Subject: Frame kit for long-range camera quadcopters

We sell parts to people who build and mend their own long-range quadcopters, flown by onboard camera. We need a bare frame kit, without motors or electronics, at 5,000 a year. Most come back to us for one broken arm. The owner must be able to change it in a field with pocket tools, leaving the boards in place.

The frame is 360 mm between opposite motors and turns 8-inch propellers. Each motor weighs 55 g, is 28 mm across, pulls up to 15 N and bolts on with M3 screws, opposite holes 16 or 19 mm apart. At full pull a motor shouldn't rise more than 6 mm. The finished craft weighs 1 kg, including a 0.35 kg battery on top, held by two 20 mm straps. The bare kit's share of that is 147 g.

The boards use the 30.5 mm square M3 pattern and need 14 mm of height from the underside of the lowest. The camera is 28 mm wide, 26 high and 14 deep, with M2 side screws, and must tilt from level to 40 degrees up. The video aerial has a 1/4-36 threaded socket and belongs at the tail. Without propellers, the frame goes into a case pocket 330 mm square and 46 mm deep. It lands in wet grass.

We want to pay no more than €22 a kit, packed. Screws should be ordinary metric ones.

The maker is a general contract shop with lathes, mills, routers, laser cutting, bending, injection moulding, printing, die cutting and anodising, and the usual fastener and sheet suppliers. Neither they nor their suppliers will cut carbon or glass laminate, because of the dust.

---

**What bends, and how far**

The worst steady load is 15 N upward at a motor 180 mm from the centre. Everything else is light: the battery at full thrust presses on its plate with 60 N × 0.35/1 = 21 N. So the frame is four cantilevers and the hub that holds them. The limits that pull against each other are 6 mm of rise, 147 g and €22.

A square X puts neighbouring motors 360/√2 = 254.6 mm apart. Propellers of 203 mm then clear each other by 51 mm, which leaves a long narrow body between them.

**One X, four tubes or four flat arms**

A single X cut from sheet has the fewest joints. But it takes a blank of about 285 × 295 mm, 0.084 m², against 0.025 m² for four separate arms, and one broken arm scraps the lot. It fails the repair need.

Round tubes are stiffer. A 12 mm aluminium tube with a 1 mm wall has about 530 mm⁴, several times what a flat arm offers at similar mass. Each tube needs a split clamp at the hub and a motor mount at the end, though, and at €22 I can't pay for eight machined fittings. The price decides for flat arms that are root, shank and motor pad in one piece.

**The arm**

Carbon laminate would be the natural sheet, but nobody in this supply chain will cut it. Phenolic laminate is light and cheap. At 4 mm thick and 16 wide, with about 10 GPa, it rises 15 × 137.6³/(3 × 10,000 × 85) = 15 mm. At 6 mm thick it rises 4.5 mm before the hub gives anything, weighs about 27 g an arm, and would snap where metal bends.

I take 7075-T6, 4 mm thick. Solid, four arms weigh about 142 g, nearly the whole allowance. A pocket from below, 115 mm long, 7 to 14 wide and 3.2 deep, removes 115 × 10.5 × 3.2 mm³, or 11 g an arm. It widens outward because the bending moment falls that way. About 25 g remains.

A quarter of the way out the section has about 55 mm⁴, so the arm itself rises 15 × 137.6³/(3 × 71,000 × 55) = 3.3 mm. The highest stress is just past the pocket's inner end: 15 × 125 × 2.2/60 = 69 MPa, against a yield near 500.

The pocket has a price. A flat arm could be turned over for the other side, but a pocketed one can't, so there are two of each hand.

The pad has four slots, 3.2 wide, covering both motor patterns, round an 8 mm hole for the shaft's end.

**Holding an arm so that it comes out**

Each arm lies between two 2 mm plates and is held by two M3 screws, on squares of 60 and 30.5 mm. The inner ones are also the board screws, so one set does two jobs. Bolting the arm through two closed holes would mean removing a board screw for every repair. I fork the root instead. Take out the outer screw, slacken the inner one, and the arm pulls out lengthwise. The inner screw stays in a press nut in the clamp plate and in the board post above it, so the boards don't move.

The two screws are 20.9 mm apart. Every 0.1 mm of play across that distance moves the motor about 0.7 mm sideways, so the arm's hole and fork are 3.1 wide. The edge that passes a standoff is straight and clears it by about 1 mm at the closest.

**The plates**

At the hub the plates are the flanges of a sandwich 8 mm deep, their middles 6 mm apart. The moment at the inner screw is 15 × 158.4 = 2.4 N m, so each plate carries about 400 N of pull or push. The clamp plate has about 9.5 mm of width left beside its press nut: 400/(9.5 × 2) = 21 MPa. Phenolic holds about 50 for long, but 21 is only the average. At the edge of the hole the stress is more than double, and the nut's knurl wedges the hole as well, so it isn't shown that the plate will do. A clamp plate with its nuts in must first bear 15 N at each motor for long; if it cracks, it must be made wider at the nuts. Aluminium plates would be stiffer but would double the plates' 34 g.

The phenolic plates are drilled and routed. A laser chars the resin, and moulded plates would need large tools. Arms are drilled, pocketed and routed, then anodised against wet grass.

**Height: boards, camera and case**

Eight standoffs carry the top plate. At 30 mm long they leave 15.7 mm above the board posts. A 25 mm standoff leaves 10.7, which is too little. A 35 mm one makes the frame 46.7 mm high, too much for the case. So 30 it is.

The camera stands between two upright plates, 28.2 mm apart. Its corners sweep a circle of √(26² + 14²) = 29.5 mm, which turns in the 30 mm bay if the pivot is at mid-height, so that is where the pivot slot starts. The slot runs up to 17 mm for smaller cameras. These plates need no screws of their own. Their tabs push into slots, and their shoulders are 30.1 mm apart, so the top and bottom plates clamp them.

The top plate has two 42 mm slots, each wide enough for both straps side by side, and a 6.5 mm hole at the tail for the aerial.

**Bought parts and wiring**

Standoffs, nylon board posts, press nuts, lock nuts and button screws are stock. The screws come in two lengths, M3 × 6 and M3 × 14. A clear PET sheet, die-cut in one stroke, lies between the press nuts and the posts, so that no sagging lead on the lower board touches a nut that is joined to the metal arms. Motor wires run along the top of each arm under ties. Rows of 2 mm holes in the bottom plate hold the ties for the video gear.

**Building and mending**

1. Draw the press nuts into the clamp plate, hold it on the bottom plate and run the inner screws up from below until their heads are 4.5 mm short of it. Set down on the screw heads, the plates stand 4.5 mm apart.
2. Slide in each arm until its fork stops, and pin it with its outer screw from above. Fit the lock nuts, check both diagonals and tighten all eight.
3. Add the insulating plate, posts, standoffs, camera plates and top plate.

Screws without a lock nut get medium threadlocker. An arm change takes a 2 mm key and a 5.5 mm spanner, plus the key for the motor's own screws, and a cutter and fresh ties for its wires. The inner screw also needs a fresh drop of threadlocker where it enters its press nut, put on while the arm is out. The outer arm screws stand clear of the top plate.

**Check against the brief**

- Motor spacing, 360 mm: met. The 8-inch propellers clear each other by 51 mm and the top plate by 23.
- Motor patterns, 16 and 19 mm: met.
- Rise at 15 N, 6 mm: to be tested. The arm gives 3.3 mm and I estimate 1.5 for the hub, about 5 in all.
- Mass, 147 g: missed. Arms 99, plates 34, standoffs 10 and small parts about 20 make some 163 g, 11% over. A lighter, stiffer sheet would recover it, but that means carbon laminate, which nobody here will cut. So I need your yes before release: will you take the kit at 163 g and find the other 16 g elsewhere in the craft's 1 kg?
- Battery, 0.35 kg on two 20 mm straps: met. The top plate sees at most 26 MPa, of the 50 that phenolic holds.
- Board height, 14 mm: met, 15.7, if the battery straps that pass under the top plate are no thicker than 1.7.
- Camera tilt, 40 degrees: open. The stated body tilts that far if its side screws are at mid-height and mid-depth, with only about 0.2 mm to spare above and below, so I need your camera's drawing with its tolerances. One 16 mm deep stops near 20 degrees, and one 28 high near 10.
- Aerial socket at the tail: met.
- Case pocket, 330 × 330 × 46 mm: met for the bare frame, about 285 × 295 × 41.7. Once fitted, the aerial socket may stand no more than 6 mm above the top plate.
- Arm change with the boards in place: met, though you must stock two hands of arm.
- Wet grass: to be tested, chiefly the routed edges of the phenolic.
- Ordinary metric screws: met, M3 × 6 and M3 × 14.
- Price, €22: not costed. Flat sheet parts, no moulds and stock fasteners serve it, but the shop has yet to quote for 5,000 a year, packing included.

The weak spots are these. The hub plates, not the arms, are the first to suffer: by the same sum they average 50 MPa at about 36 N on a motor, and reach it sooner beside the nuts. With a 55 g motor the arm should ring near 35 Hz, which the flight controller's filters must tolerate. Filtering that low also slows the steering, and a craft that shakes itself out of control can fall on someone. So before release a fitted craft must fly on a tether, up to full pull; if the shaking grows, the arms must be made stiffer, which costs grams. The inner screws have only 3.7 mm of thread in the nylon posts. The outer screws stand 2 mm out of their nuts, and the frame rests on their ends.

design.py (build123d, millimetres) builds the pieces and their assembly, and ends with product, the parts list, where each made piece names the folder of its shop programs. Its other words: bodies: what moves as one, the first standing still; joins: how the copies of a body hold; order: each copy with the way it comes from, and how far; part_of: the larger machine; carries: the load of its use; yearly: how many are made in a year; spec: the ratings, loads, sizes and flows of such a product; tools: tool points with their payload.

FILE: design.py
"""Long-range quadcopter frame kit: four arms clamped in a square X under an open body.
The plates are drawn with the nose toward -x; assembled, the nose points to -y."""

import math

from build123d import *


# An outline is a list of corners: (x, y, radius). Those of symmetric plates give the +y half.

# Whole frame
WHEELBASE = 360  # between opposite motor axes
ARM_ANGLE = 45
HEADING = 90
PLATE_T = 2
STACK = 30.5  # flight controller pattern 30.5 x 30.5, M3; the inner arm screws stand on it
EAR_SQUARE = 60  # outer arm screws
M3_CLEAR = 3.2
M2_CLEAR = 2.2
TIE_D = 2  # holes for ties
SLOT_W = 2  # slots for straps and ties
LEAD_IN = 0.3  # countersink on the side where a screw enters its hole

# Arm
ARM_T = 4
ARM_W = 16
ARM_HOLE = 3.1
ROOT_TAPER = 6.5  # degrees by which the root narrows on the outer side
ROOT_GAP = 0.3  # between the mitres of neighbouring roots
ROOT_TIP_R = 1  # the fork's tips, which lead it onto the inner screw
POCKET = [(52, 0, 0), (52, 3.5, 3.2), (167, 7, 3.5), (167, 0, 0)]  # underneath, from the plates' ear to the motor's base: it brings aluminium near the mass of flat carbon
POCKET_SKIN = 0.8
PAD_R = 15
PAD_NECK = 17  # from the motor axis back to where the leaf leaves the shank
PAD_POINT = (19, 10.8)  # from the motor axis
PAD_BACK_R = 32
PAD_THROAT_ANGLE = 14  # where the point leaves the round
PAD_BLENDS = (30, 2, 10, 16)  # long neck, point, throat, short neck
SHAFT_HOLE = 8
MOTOR_PATTERN = (16, 19)  # standard motor base: M3, opposite holes 16 or 19 apart
MOTOR_SLOT_W = M3_CLEAR

# Standoffs
STANDOFF_D = 5
STANDOFF_L = 30
KNURL_TEETH, KNURL_ROWS, KNURL_DEPTH = 14, 30, 0.08  # diamond knurl from end to end
STANDOFF_MOUTH = 3.3  # countersink
STANDOFF_THREAD = 7
STANDOFF_DRILLED = 9.5
NOSE_X, NOSE_Y = -66.5, 13.5
FRONT_X, FRONT_Y = -30, 12.5
REAR_X, REAR_Y = 31.5, 15.25
TAIL_X, TAIL_Y = 61.5, 13.5
STANDOFFS = [(x, side * y) for x, y in ((NOSE_X, NOSE_Y), (FRONT_X, FRONT_Y), (REAR_X, REAR_Y), (TAIL_X, TAIL_Y)) for side in (-1, 1)]
LOBE_R = 3.9  # plate round a standoff
BODY_Y = NOSE_Y + LOBE_R

# Camera plate: x as in the frame, y up from the bottom plate
CAMERA_T = 1.5
CAMERA_W = 28  # standard 28 mm camera, M2 side screws
CAMERA_PLAY = 0.2  # to slide the camera in; its screws draw the plates up to it
CAMERA_NIP = 0.1  # the shoulders spring the top and bottom plates apart by this, which clamps them
CAMERA_H = STANDOFF_L + CAMERA_NIP
CAMERA_FRONT, CAMERA_BACK, CAMERA_HEEL = -62.5, -34.5, -49
CAMERA_OUTLINE = [(CAMERA_FRONT, 0, 0), (CAMERA_HEEL, 0, 3), (-37.5, 9, 14), (CAMERA_BACK, CAMERA_H, 1), (CAMERA_FRONT, CAMERA_H, 0)]
CAMERA_X = -48.5
LOW_PIVOT = (CAMERA_X, CAMERA_H / 2)  # foot of the pivot slot, in the middle of the bay: a full-size camera tilts here
HIGH_PIVOT = (CAMERA_X, 17)  # its head, for smaller cameras
CAMERA_LOCK = (4.2, 50)  # second M2 hole: radius and angle about the high pivot
CAMERA_ARCS = [(LOW_PIVOT, 8.4, 180, 78, 2.6), (HIGH_PIVOT, 5.2, 105, 160, M2_CLEAR), (HIGH_PIVOT, 9, -58, 88, M2_CLEAR)]  # tilt slots: centre, radius, start, sweep, width
TAB_XS = (-57.5, -41)  # both above; the first also below
TAB_W = 6.2  # a push fit: its four edges wedge into the slot's round ends, which take 6.1
TAB_H = 1.9
TAB_R = 0.5  # lead-in
TAB_RELIEF = 1.7  # at each tab's root, so that the cutter's radius doesn't hold the shoulder off
TAB_SLOT = (7, CAMERA_T + 0.2)
TAB_Y = (CAMERA_W + CAMERA_PLAY + CAMERA_T) / 2

# Clamp plate
EAR_R = ARM_W / 2
CLAMP_SIDE_R = 12
CLAMP_END_R = 16

# Bottom plate
BOTTOM_SIDE_R = 23
BOTTOM_EAR_BLEND = 3.5
BOTTOM_NOSE_X = -63.5
BOTTOM_OUTLINE = [(BOTTOM_NOSE_X, 0, 0), (BOTTOM_NOSE_X, NOSE_Y - LOBE_R, 2), (NOSE_X - LOBE_R, NOSE_Y - LOBE_R, 3.8), (NOSE_X - LOBE_R, BODY_Y, 3.8),
                  (TAIL_X + LOBE_R, BODY_Y, 3.8), (TAIL_X + LOBE_R, 11, 2), (62.5, 8, 2.5), (65.5, 4.5, 0.6), (60.5, 3, 3), (60.5, 0, 0)]
BOTTOM_STRAP = (17.6, 21.5, 2.5)  # y, length, width: passes a strap 16 wide between the arm roots
BOTTOM_TIE_XS = (-51.25, 45.75)  # middles of the rows of three
BOTTOM_TIE_PITCH = (6.25, 20)
BOTTOM_NOSE_WINDOW = (-44.5, 19, 13.6, 4)  # x, length, width, radius
BOTTOM_FRONT_VENT = [(-17, 0, 2), (-26, 9, 2), (-26, 0, 0)]  # its front edge
BOTTOM_REAR_VENT = [(20, 0, 2), (31, 9, 2), (31, 0, 0)]  # its corners
BOTTOM_KITE = [(35.5, 0, 1.5), (50, 5.8, 2), (58, 0, 1.5)]

# Top plate
FORK_X = -44
DECK_Y = 21
TOP_OUTLINE = [(FORK_X, 0, 0), (FORK_X, NOSE_Y - LOBE_R, 1.5), (NOSE_X - LOBE_R, NOSE_Y - LOBE_R, 3.8), (NOSE_X - LOBE_R, BODY_Y, 3.8),
               (-27, BODY_Y, 50), (-18, 19, 2), (-16, DECK_Y, 2), (28, DECK_Y, 2), (30.5, 19, 3), (41, 16.5, 45), (64, 17.2, 3.5),
               (66.5, 10.8, 4), (70, 9.5, 5), (73.5, 5.8, 1.5), (66.8, 2.5, 3), (66.8, 0, 0)]
TOP_CROSS_SLOT = (-34.5, 17)  # x, length
TOP_STRAP = (7, 16.2, 42)  # x, y, length: battery straps
TOP_WINDOW_X = -7.3  # middle of the two windows
TOP_WINDOW = (10, 17, 2)
TOP_WINDOW_PITCH = 14.6
TOP_HOLE_X, TOP_HOLE_PITCH, TOP_HOLE_D = -6.5, 24, 2.8  # four accessory holes round them
TOP_TIE_X, TOP_TIE_PITCH, TOP_TIE_L = 15.3, 7.7, 4.8
TOP_DIAMOND = [(23.5, 0, 1.2), (35.5, 4.8, 2), (44.8, 0, 1.2)]
TOP_LEAF = [(36.8, 11.4, 1.2), (46.5, 9.4, 10), (57, 1.8, 1.2), (45.3, 2.4, 4), (36.8, 8.3, 1.5)]
AERIAL_D = 6.5  # SMA bulkhead socket, 1/4-36

# Insulating plate and board posts
INSULATOR_T = 0.8
INSULATOR_W = 35.5
INSULATOR_LOBE_R = 3.4
INSULATOR_BLEND = 1
POST_AF, POST_L, POST_STUD = 5.5, 6, 6
POST_DEPTH = 4.5  # all the thread that so short a post has; the inner arm screw enters 3.7

# Fasteners: ISO 7380 screws, ISO 10511 lock nuts, and broaching press nuts for laminates
M3, M3_PITCH, M3_CORE = 3, 0.5, 2.5
DRILL_ANGLE = 118
HEAD_D, HEAD_H, HEAD_RIM, HEAD_TOP_D = 5.7, 1.65, 0.25, 2.6
KEY_AF, KEY_DEPTH = 2, 1.1
NUT_AF, NUT_HEX_H, NUT_H, NUT_COLLAR_D, NUT_COLLAR_EDGE = 5.5, 2.4, 4, 5.2, 0.4
PRESS_NUT_D, PRESS_NUT_H, PRESS_NUT_SHANK = 5.6, 1.5, 1.5
PRESS_NUT_HOLE = 4.2
BODY_SCREW_L = 6
ARM_SCREW_L = 14

# Worked out
DRILL_POINT = 0.5 / math.tan(math.radians(DRILL_ANGLE / 2))  # length of a drill's point, in diameters
MOTOR_R = WHEELBASE / 2
EAR_X = EAR_SQUARE / math.sqrt(2)  # along an arm
STACK_X = STACK / math.sqrt(2)
ARM_PLACES = {"Arm": (180 + ARM_ANGLE, ARM_ANGLE), "Mirrored arm": (-ARM_ANGLE, 180 - ARM_ANGLE)}
BOTTOM_Z = ARM_SCREW_L - ARM_T - 2 * PLATE_T  # the frame stands on the ends of its four outer screws
ARM_Z = BOTTOM_Z + PLATE_T
CLAMP_Z = ARM_Z + ARM_T
STACK_Z = CLAMP_Z + PLATE_T
TOP_Z = ARM_Z + STANDOFF_L
UP = (Align.CENTER, Align.CENTER, Align.MIN)
DOWN = (Align.CENTER, Align.CENTER, Align.MAX)


def polar(radius, angle):
    return Vector(radius, 0).rotate(Axis.Z, angle)


def corner(sketch, x, y):
    return sketch.vertices().sort_by_distance((x, y, 0))[0]


def outline(corners):
    """A face through the corners, each rounded by its radius."""
    with BuildSketch(mode=Mode.PRIVATE) as shape:
        with BuildLine():
            Polyline(*[(x, y) for x, y, _ in corners], close=True)
        make_face()
        for x, y, radius in corners:
            if radius:
                fillet(corner(shape, x, y), radius)
    return shape.sketch


def symmetric(half):
    """The same from the +y half; an end without a radius lies in the middle of a straight edge."""
    return outline([c for c in half if c[1] or c[2]] + [(x, -y, radius) for x, y, radius in half[-2:0:-1]])


def cross(taper, side_r, end_r):
    """An X with a round ear over each outer arm screw, and a waist at each side and each end."""
    ear = polar(EAR_X, ARM_ANGLE)
    side, end = ear + polar(EAR_R, ARM_ANGLE + 90 + taper), ear + polar(EAR_R, ARM_ANGLE - 90)
    side_y = side.Y - side.X * math.tan(math.radians(ARM_ANGLE + taper))
    end_x = end.X - end.Y / math.tan(math.radians(ARM_ANGLE))
    with BuildSketch(mode=Mode.PRIVATE) as shape:
        with BuildLine():
            Line((0, side_y), side)
            ThreePointArc(side, ear + polar(EAR_R, ARM_ANGLE), end)
            Line(end, (end_x, 0))
            mirror(about=Plane.XZ)
            mirror(about=Plane.YZ)
        make_face()
        fillet([corner(shape, 0, way * side_y) for way in (-1, 1)], side_r)
        fillet([corner(shape, way * end_x, 0) for way in (-1, 1)], end_r)
    return shape.sketch


def make_arm():
    """Along x from the frame's centre. With its outer screw out and the inner one slackened, it pulls out lengthwise, and the boards stay on their posts."""
    motor, half = Vector(MOTOR_R, 0), ARM_W / 2
    long_neck, point = motor + (-PAD_NECK, half), motor + PAD_POINT
    throat, short_neck = motor + polar(PAD_R, PAD_THROAT_ANGLE), motor + (-math.sqrt(PAD_R**2 - half**2), -half)
    tip = Vector(ROOT_GAP / math.sqrt(2), 0)
    small, large = MOTOR_PATTERN
    with BuildPart() as arm:
        with BuildSketch() as plan:
            # Root: a quarter of the clamp plate's X, mitred against its neighbours, straight where it passes a standoff, and forked round the inner screw
            add(cross(ROOT_TAPER, CLAMP_SIDE_R, CLAMP_END_R), rotation=-ARM_ANGLE)
            Polygon(tip, tip + (half, -half), motor + (0, -half), tip + polar(MOTOR_R, ARM_ANGLE), align=None, mode=Mode.INTERSECT)
            SlotCenterToCenter(2 * STACK_X, ARM_HOLE, mode=Mode.SUBTRACT)
            fillet([corner(plan, tip.X, way * ARM_HOLE / 2) for way in (-1, 1)], ROOT_TIP_R)
            # Shank and leaf-shaped motor pad
            with BuildLine():
                Polyline(short_neck, (EAR_X, -half), (EAR_X, half), long_neck)
                RadiusArc(long_neck, point, PAD_BACK_R)
                Line(point, throat)
                ThreePointArc(throat, motor + (0, -PAD_R), short_neck)
            make_face()
            for place, radius in zip((long_neck, point, throat, short_neck), PAD_BLENDS):
                fillet(corner(plan, place.X, place.Y), radius)
            with Locations(motor):
                Circle(SHAFT_HOLE / 2, mode=Mode.SUBTRACT)
                with PolarLocations((small + large) / 4, 4, start_angle=45):
                    SlotCenterToCenter((large - small) / 2, MOTOR_SLOT_W, mode=Mode.SUBTRACT)
        extrude(amount=ARM_T)
        with BuildSketch():
            add(symmetric(POCKET))
        extrude(amount=ARM_T - POCKET_SKIN, mode=Mode.SUBTRACT)
        with Locations((EAR_X, 0, ARM_T)):
            CounterSinkHole(ARM_HOLE / 2, ARM_HOLE / 2 + LEAD_IN, counter_sink_angle=90)
    return arm.part


def make_mirrored_arm():
    # A flat carbon arm is only turned over; one with a pocket needs its mirror image
    with BuildPart() as arm:
        add(make_arm())
        mirror(about=Plane.XZ, mode=Mode.REPLACE)
    return arm.part


def make_bottom_plate():
    strap_y, strap_l, strap_w = BOTTOM_STRAP
    window_x, *window = BOTTOM_NOSE_WINDOW
    crotch_x = BODY_Y + EAR_R * math.sqrt(2)
    with BuildPart() as plate:
        with BuildSketch() as plan:
            add(symmetric(BOTTOM_OUTLINE))
            add(cross(0, BOTTOM_SIDE_R, CLAMP_END_R))
            fillet([corner(plan, x, y) for x in (-crotch_x, crotch_x) for y in (-BODY_Y, BODY_Y)], BOTTOM_EAR_BLEND)
            for vent in (BOTTOM_FRONT_VENT, BOTTOM_REAR_VENT, BOTTOM_KITE):
                add(symmetric(vent), mode=Mode.SUBTRACT)
            with Locations((window_x, 0)):
                RectangleRounded(*window, mode=Mode.SUBTRACT)
            with Locations((0, -strap_y), (0, strap_y)):
                SlotOverall(strap_l, strap_w, mode=Mode.SUBTRACT)
            with Locations((TAB_XS[0], -TAB_Y), (TAB_XS[0], TAB_Y)):
                SlotOverall(*TAB_SLOT, mode=Mode.SUBTRACT)
        extrude(amount=PLATE_T)
        with Locations(*STANDOFFS, *GridLocations(STACK, STACK, 2, 2)), Locations(Rot(180, 0, 0)):
            CounterSinkHole(M3_CLEAR / 2, M3_CLEAR / 2 + LEAD_IN, counter_sink_angle=90)
        with Locations((0, 0, PLATE_T)), GridLocations(EAR_SQUARE, EAR_SQUARE, 2, 2):
            CounterSinkHole(M3_CLEAR / 2, M3_CLEAR / 2 + LEAD_IN, counter_sink_angle=90)
        with Locations(*[(x, 0) for x in BOTTOM_TIE_XS]), GridLocations(*BOTTOM_TIE_PITCH, 3, 2):
            Hole(TIE_D / 2)
    return plate.part


def make_clamp_plate():
    with BuildPart() as plate:
        with BuildSketch():
            add(cross(ROOT_TAPER, CLAMP_SIDE_R, CLAMP_END_R))
        extrude(amount=PLATE_T)
        with GridLocations(STACK, STACK, 2, 2):
            Hole(PRESS_NUT_HOLE / 2)
        with Locations((0, 0, PLATE_T)), GridLocations(EAR_SQUARE, EAR_SQUARE, 2, 2):
            CounterSinkHole(M3_CLEAR / 2, M3_CLEAR / 2 + LEAD_IN, counter_sink_angle=90)
    return plate.part


def make_top_plate():
    strap_x, strap_y, strap_l = TOP_STRAP
    cross_x, cross_l = TOP_CROSS_SLOT
    with BuildPart() as plate:
        with BuildSketch():
            add(symmetric(TOP_OUTLINE))
            with Locations(*[(x, side * TAB_Y) for x in TAB_XS for side in (-1, 1)]):
                SlotOverall(*TAB_SLOT, mode=Mode.SUBTRACT)
            with Locations((cross_x, 0)):
                SlotOverall(cross_l, SLOT_W, rotation=90, mode=Mode.SUBTRACT)
            with Locations((strap_x, -strap_y), (strap_x, strap_y)):
                SlotOverall(strap_l, SLOT_W, mode=Mode.SUBTRACT)
            with Locations((TOP_WINDOW_X, 0)), GridLocations(TOP_WINDOW_PITCH, 0, 2, 1):
                RectangleRounded(*TOP_WINDOW, mode=Mode.SUBTRACT)
            with Locations((TOP_TIE_X, 0)), GridLocations(TOP_TIE_PITCH, TOP_TIE_PITCH, 2, 2):
                SlotOverall(TOP_TIE_L, SLOT_W, mode=Mode.SUBTRACT)
            # Lattice of the tail
            add(symmetric(TOP_DIAMOND), mode=Mode.SUBTRACT)
            for side in (-1, 1):
                add(outline([(x, side * y, radius) for x, y, radius in TOP_LEAF]), mode=Mode.SUBTRACT)
        extrude(amount=PLATE_T)
        with Locations((0, 0, PLATE_T)), Locations(*STANDOFFS):
            CounterSinkHole(M3_CLEAR / 2, M3_CLEAR / 2 + LEAD_IN, counter_sink_angle=90)
        with Locations((TOP_HOLE_X, 0)), GridLocations(TOP_HOLE_PITCH, TOP_HOLE_PITCH, 2, 2):
            Hole(TOP_HOLE_D / 2)
        with Locations((TAIL_X, 0)):
            Hole(AERIAL_D / 2)
    return plate.part


def make_camera_plate():
    tabs = [(x, CAMERA_H) for x in TAB_XS] + [(TAB_XS[0], 0)]
    with BuildPart() as plate:
        with BuildSketch():
            add(outline(CAMERA_OUTLINE))
            with Locations(*tabs):
                RectangleRounded(TAB_W, 2 * TAB_H, TAB_R)
                with GridLocations(TAB_W + TAB_RELIEF, 0, 2, 1):
                    Circle(TAB_RELIEF / 2, mode=Mode.SUBTRACT)
            # The front reliefs run out at the edge
            with Locations((CAMERA_FRONT, 0), (CAMERA_FRONT, CAMERA_H)):
                Rectangle(2 * (TAB_XS[0] - CAMERA_FRONT) - TAB_W - TAB_RELIEF, TAB_RELIEF, mode=Mode.SUBTRACT)
            for centre, radius, start, sweep, width in CAMERA_ARCS:
                with BuildLine(mode=Mode.PRIVATE):
                    path = CenterArc(centre, radius, start, sweep)
                SlotArc(path, width, mode=Mode.SUBTRACT)
            SlotCenterPoint((Vector(LOW_PIVOT) + HIGH_PIVOT) / 2, HIGH_PIVOT, M2_CLEAR, mode=Mode.SUBTRACT)
        extrude(amount=CAMERA_T)
        with Locations(Vector(HIGH_PIVOT) + polar(*CAMERA_LOCK)):
            Hole(M2_CLEAR / 2)
    return plate.part


def make_standoff():
    """A stock part, tapped M3 at both ends."""
    with BuildPart() as standoff:
        # Knurl: star sections whose crests and roots change places from row to row
        for row in range(KNURL_ROWS + 1):
            with BuildSketch(Plane.XY.offset(row * STANDOFF_L / KNURL_ROWS)):
                Polygon(*[polar(STANDOFF_D / 2 - KNURL_DEPTH * ((row + n) % 2), 180 * n / KNURL_TEETH) for n in range(2 * KNURL_TEETH)], align=None)
        loft(ruled=True)
        with BuildSketch(Plane.XZ):
            Polygon((0, 0), (STANDOFF_MOUTH / 2, 0), (M3 / 2, (STANDOFF_MOUTH - M3) / 2), (M3 / 2, STANDOFF_THREAD),
                    (M3_CORE / 2, STANDOFF_THREAD), (M3_CORE / 2, STANDOFF_DRILLED), (0, STANDOFF_DRILLED + DRILL_POINT * M3_CORE), align=None)
        bore = revolve(axis=Axis.Z, mode=Mode.SUBTRACT)
        mirror(bore, about=Plane.XY.offset(STANDOFF_L / 2), mode=Mode.SUBTRACT)
    return standoff.part


def make_insulating_plate():
    with BuildPart() as plate:
        with BuildSketch() as plan:
            Rectangle(INSULATOR_W, STACK)
            Rectangle(STACK, INSULATOR_W)
            with GridLocations(STACK, STACK, 2, 2):
                Circle(INSULATOR_LOBE_R)
            fillet([v for edge in plan.edges().filter_by(GeomType.LINE) for v in edge.vertices()], INSULATOR_BLEND)
        extrude(amount=INSULATOR_T)
        with GridLocations(STACK, STACK, 2, 2):
            Hole(M3_CLEAR / 2)
    return plate.part


def hexagon(across_flats, height):
    """A hexagon on z = 0 with turned corners."""
    with BuildPart(mode=Mode.PRIVATE) as body:
        Cylinder(0.59 * across_flats, height, align=UP)
        chamfer(body.edges().filter_by(GeomType.CIRCLE), 0.08 * across_flats)
        with BuildSketch():
            RegularPolygon(across_flats / 2, 6, major_radius=False)
        extrude(amount=height, mode=Mode.INTERSECT)
    return body.part


def make_board_post():
    with BuildPart() as post:
        add(hexagon(POST_AF, POST_L))
        Cylinder(M3 / 2, POST_L + POST_STUD, align=UP)
        chamfer(post.edges().group_by(Axis.Z)[-1], 0.6 * M3_PITCH)
        Cylinder(M3 / 2, POST_DEPTH, align=UP, mode=Mode.SUBTRACT)
    return post.part


def make_lock_nut():
    with BuildPart() as nut:
        add(hexagon(NUT_AF, NUT_HEX_H))
        with Locations((0, 0, NUT_HEX_H)):
            Cylinder(NUT_COLLAR_D / 2, NUT_H - NUT_HEX_H, align=UP)
        chamfer(nut.edges().group_by(Axis.Z)[-1], NUT_COLLAR_EDGE)
        Hole(M3 / 2)
    return nut.part


def make_press_nut():
    # The shank's knurl is 4.7 across and cuts its own grooves in the plate; it is drawn at the hole's size
    with BuildPart() as nut:
        Cylinder(PRESS_NUT_D / 2, PRESS_NUT_H, align=UP)
        Cylinder(PRESS_NUT_HOLE / 2, PRESS_NUT_SHANK, align=DOWN)
        Hole(M3 / 2)
    return nut.part


def make_button_screw(length):
    with BuildPart() as screw:
        with BuildSketch(Plane.XZ):
            with BuildLine():
                Polyline((HEAD_TOP_D / 2, HEAD_H), (0, HEAD_H), (0, -length), (M3 / 2, -length), (M3 / 2, 0), (HEAD_D / 2, 0), (HEAD_D / 2, HEAD_RIM))
                RadiusArc((HEAD_TOP_D / 2, HEAD_H), (HEAD_D / 2, HEAD_RIM), HEAD_D / 2)
            make_face()
        revolve(axis=Axis.Z)
        chamfer(screw.edges().filter_by(GeomType.CIRCLE).group_by(Axis.Z)[0], 0.7 * M3_PITCH)
        with BuildSketch(Plane.XY.offset(HEAD_H)):
            RegularPolygon(KEY_AF / 2, 6, major_radius=False)
        extrude(amount=-KEY_DEPTH, mode=Mode.SUBTRACT)
    return screw.part


def level(z):
    return Pos(0, 0, z) * Rot(0, 0, HEADING)


if __name__ == "__main__":
    arm, mirrored_arm, camera_plate, standoff = make_arm(), make_mirrored_arm(), make_camera_plate(), make_standoff()
    post, lock_nut, press_nut = make_board_post(), make_lock_nut(), make_press_nut()
    body_screw, arm_screw = make_button_screw(BODY_SCREW_L), make_button_screw(ARM_SCREW_L)
    stack, over = list(GridLocations(STACK, STACK, 2, 2)), Rot(180, 0, 0)
    ears = [Pos(polar(EAR_X, angle)) for angles in ARM_PLACES.values() for angle in angles]
    assembly = Compound(children=[
        level(BOTTOM_Z) * make_bottom_plate(),  # Bottom plate-1
        *[level(ARM_Z) * Rot(0, 0, angle) * arm for angle in ARM_PLACES["Arm"]],  # Arm
        *[level(ARM_Z) * Rot(0, 0, angle) * mirrored_arm for angle in ARM_PLACES["Mirrored arm"]],  # Mirrored arm
        level(CLAMP_Z) * make_clamp_plate(),  # Clamp plate-1
        *[level(BOTTOM_Z) * place * over * arm_screw for place in stack],  # Inner arm screw
        *[level(STACK_Z) * place * press_nut for place in stack],  # Press nut
        *[level(STACK_Z) * place * arm_screw for place in ears],  # Outer arm screw
        *[level(BOTTOM_Z) * place * over * lock_nut for place in ears],  # Lock nut
        level(STACK_Z + PRESS_NUT_H) * make_insulating_plate(),  # Insulating plate-1
        *[level(STACK_Z + PRESS_NUT_H + INSULATOR_T) * place * post for place in stack],  # Board post
        *[level(ARM_Z) * Pos(x, y) * standoff for x, y in STANDOFFS],  # Standoff
        *[level(BOTTOM_Z) * Pos(x, y) * over * body_screw for x, y in STANDOFFS],  # Lower screw
        *[level(ARM_Z - CAMERA_NIP / 2) * Pos(0, side * TAB_Y + CAMERA_T / 2) * Rot(90, 0, 0) * camera_plate for side in (-1, 1)],  # Camera plate
        level(TOP_Z) * make_top_plate(),  # Top plate-1
        *[level(TOP_Z + PLATE_T) * Pos(x, y) * body_screw for x, y in STANDOFFS],  # Upper screw
    ])


def copies(name, count):
    return [f"{name}-{n + 1}" for n in range(count)]


def thread(male, start, end):
    return {"male": male, "d": M3, "pitch": M3_PITCH, "from": [0, 0, start], "to": [0, 0, end]}


ALLOY = "aluminium 7075-T6"
LAMINATE = "phenolic laminate"
ARM_SHEET = {"material": ALLOY, "finish": "#38383a anodised aluminium"}
PLATE_SHEET = {"material": LAMINATE, "finish": "#38383a plastic"}
GILT = {"material": "bolt steel 23MnB4", "finish": "gold"}  # a gold-coloured coat, not the metal
ABOVE, BELOW = [0, 0, 1], [0, 0, -1]
THRUST = 15
BATTERY_KG = 0.35  # a 3300 mAh pack
FLYING_KG = 1  # the finished craft
ARM_WAYS = {f"{name}-{n + 1}": polar(1, HEADING + angle) for name, angles in ARM_PLACES.items() for n, angle in enumerate(angles)}

# The kit is sold bare: motors, propellers, boards, camera and battery are the buyer's, so it has no joints, drives or cables.
product = {
    "name": "Long-range quadcopter frame, 360 mm",
    "yearly": 5000,
    "part_of": "quadcopter",
    "pieces": {
        "Bottom plate": {"folder": "bottom_plate", **PLATE_SHEET},
        "Arm": {"folder": "arm", **ARM_SHEET},
        "Mirrored arm": {"folder": "mirrored_arm", **ARM_SHEET},
        "Clamp plate": {"folder": "clamp_plate", **PLATE_SHEET},
        "Top plate": {"folder": "top_plate", **PLATE_SHEET},
        "Camera plate": {"folder": "camera_plate", **PLATE_SHEET},
        "Standoff": {"bought": "knurled round standoff M3 x 30, female-female, outside 5, anodised aluminium", "material": "aluminium 6061-T6", "finish": "#d98a52 anodised aluminium", "grams": 1.2,
                     "threads": [thread(False, 0, STANDOFF_THREAD), thread(False, STANDOFF_L, STANDOFF_L - STANDOFF_THREAD)]},
        "Insulating plate": {"folder": "insulating_plate", "material": "PET", "finish": "clear"},
        "Board post": {"bought": "male-female hexagon standoff M3 x 6 + 6, 5.5 across flats, nylon", "material": "PA6", "finish": "black plastic", "grams": 0.2,  # its stud stays free for the buyer's boards
                       "threads": [thread(False, 0, POST_DEPTH), thread(True, POST_L, POST_L + POST_STUD)]},
        "Inner arm screw": {"bought": f"ISO7380 M3x{ARM_SCREW_L}", **GILT},
        "Outer arm screw": {"bought": f"ISO7380 M3x{ARM_SCREW_L}", **GILT},
        "Lower screw": {"bought": f"ISO7380 M3x{BODY_SCREW_L}", **GILT},
        "Upper screw": {"bought": f"ISO7380 M3x{BODY_SCREW_L}", **GILT},
        "Press nut": {"bought": "broaching press nut M3 for laminates, knurled shank, for a 4.2 hole", "material": "free-cutting steel 11SMnPb30", "finish": "blackened steel", "grams": 0.3,
                      "threads": [thread(False, PRESS_NUT_H, -PRESS_NUT_SHANK)]},
        "Lock nut": {"bought": "ISO10511 M3", "finish": "blackened steel"},
    },
    "bodies": {"frame": ["Bottom plate-1"]},
    # The screws in the standoffs and press nuts go in with medium threadlocker, which has no join of its own here
    "joins": [[name, "Clamp plate-1", "press"] for name in copies("Press nut", 4)]
    + [[name, plate, "press"] for name in copies("Camera plate", 2) for plate in ("Bottom plate-1", "Top plate-1")],
    "order": [
        {"group": "clamp", "steps": [{"put": ["Clamp plate-1"]}, {"put": copies("Press nut", 4), "from": ABOVE, "travel": 10}]},
        # The two plates are held together, and the inner screws run in to one turn short of tight; set down on their heads, the plates stand apart
        {"put": ["Bottom plate-1"]},
        {"put": ["@clamp"], "from": ABOVE, "travel": 20},
        {"put": copies("Inner arm screw", 4), "from": BELOW, "travel": 20},
        # Each arm slides in between the plates, which keep it from tipping, until its fork stops on the inner screw; its outer screw then pins it
        *[step for (name, way), screw in zip(ARM_WAYS.items(), copies("Outer arm screw", 4))
          for step in ({"put": [name], "from": list(way), "travel": 55}, {"put": [screw], "from": ABOVE, "travel": 20})],
        {"put": copies("Lock nut", 4), "from": BELOW, "travel": 10},  # then all eight arm screws are tightened
        {"put": ["Insulating plate-1"], "from": ABOVE, "travel": 10},
        {"put": copies("Board post", 4), "from": ABOVE, "travel": 10},
        {"put": copies("Standoff", 8), "from": ABOVE, "travel": 25},
        {"put": copies("Lower screw", 8), "from": BELOW, "travel": 15},
        {"put": copies("Camera plate", 2), "from": ABOVE, "travel": 35},
        {"put": ["Top plate-1"], "from": ABOVE, "travel": 10},
        {"put": copies("Upper screw", 8), "from": ABOVE, "travel": 10},
    ],
    "tools": [{"on": "Top plate-1", "at": [0, 0, TOP_Z + PLATE_T], "payload_kg": BATTERY_KG}],
    "carries": [{"on": ["Top plate-1"], "newtons": 4 * THRUST * BATTERY_KG / FLYING_KG}],  # the battery at full thrust
    "spec": {
        "grams": 147,
        "mates": [["Clamp plate-1", f"holes {STACK}"]],
        "loads": [{"on": name, "newtons": THRUST, "way": ABOVE, "at": list(way * MOTOR_R + (0, 0, CLAMP_Z))} for name, way in ARM_WAYS.items()],
    },
}
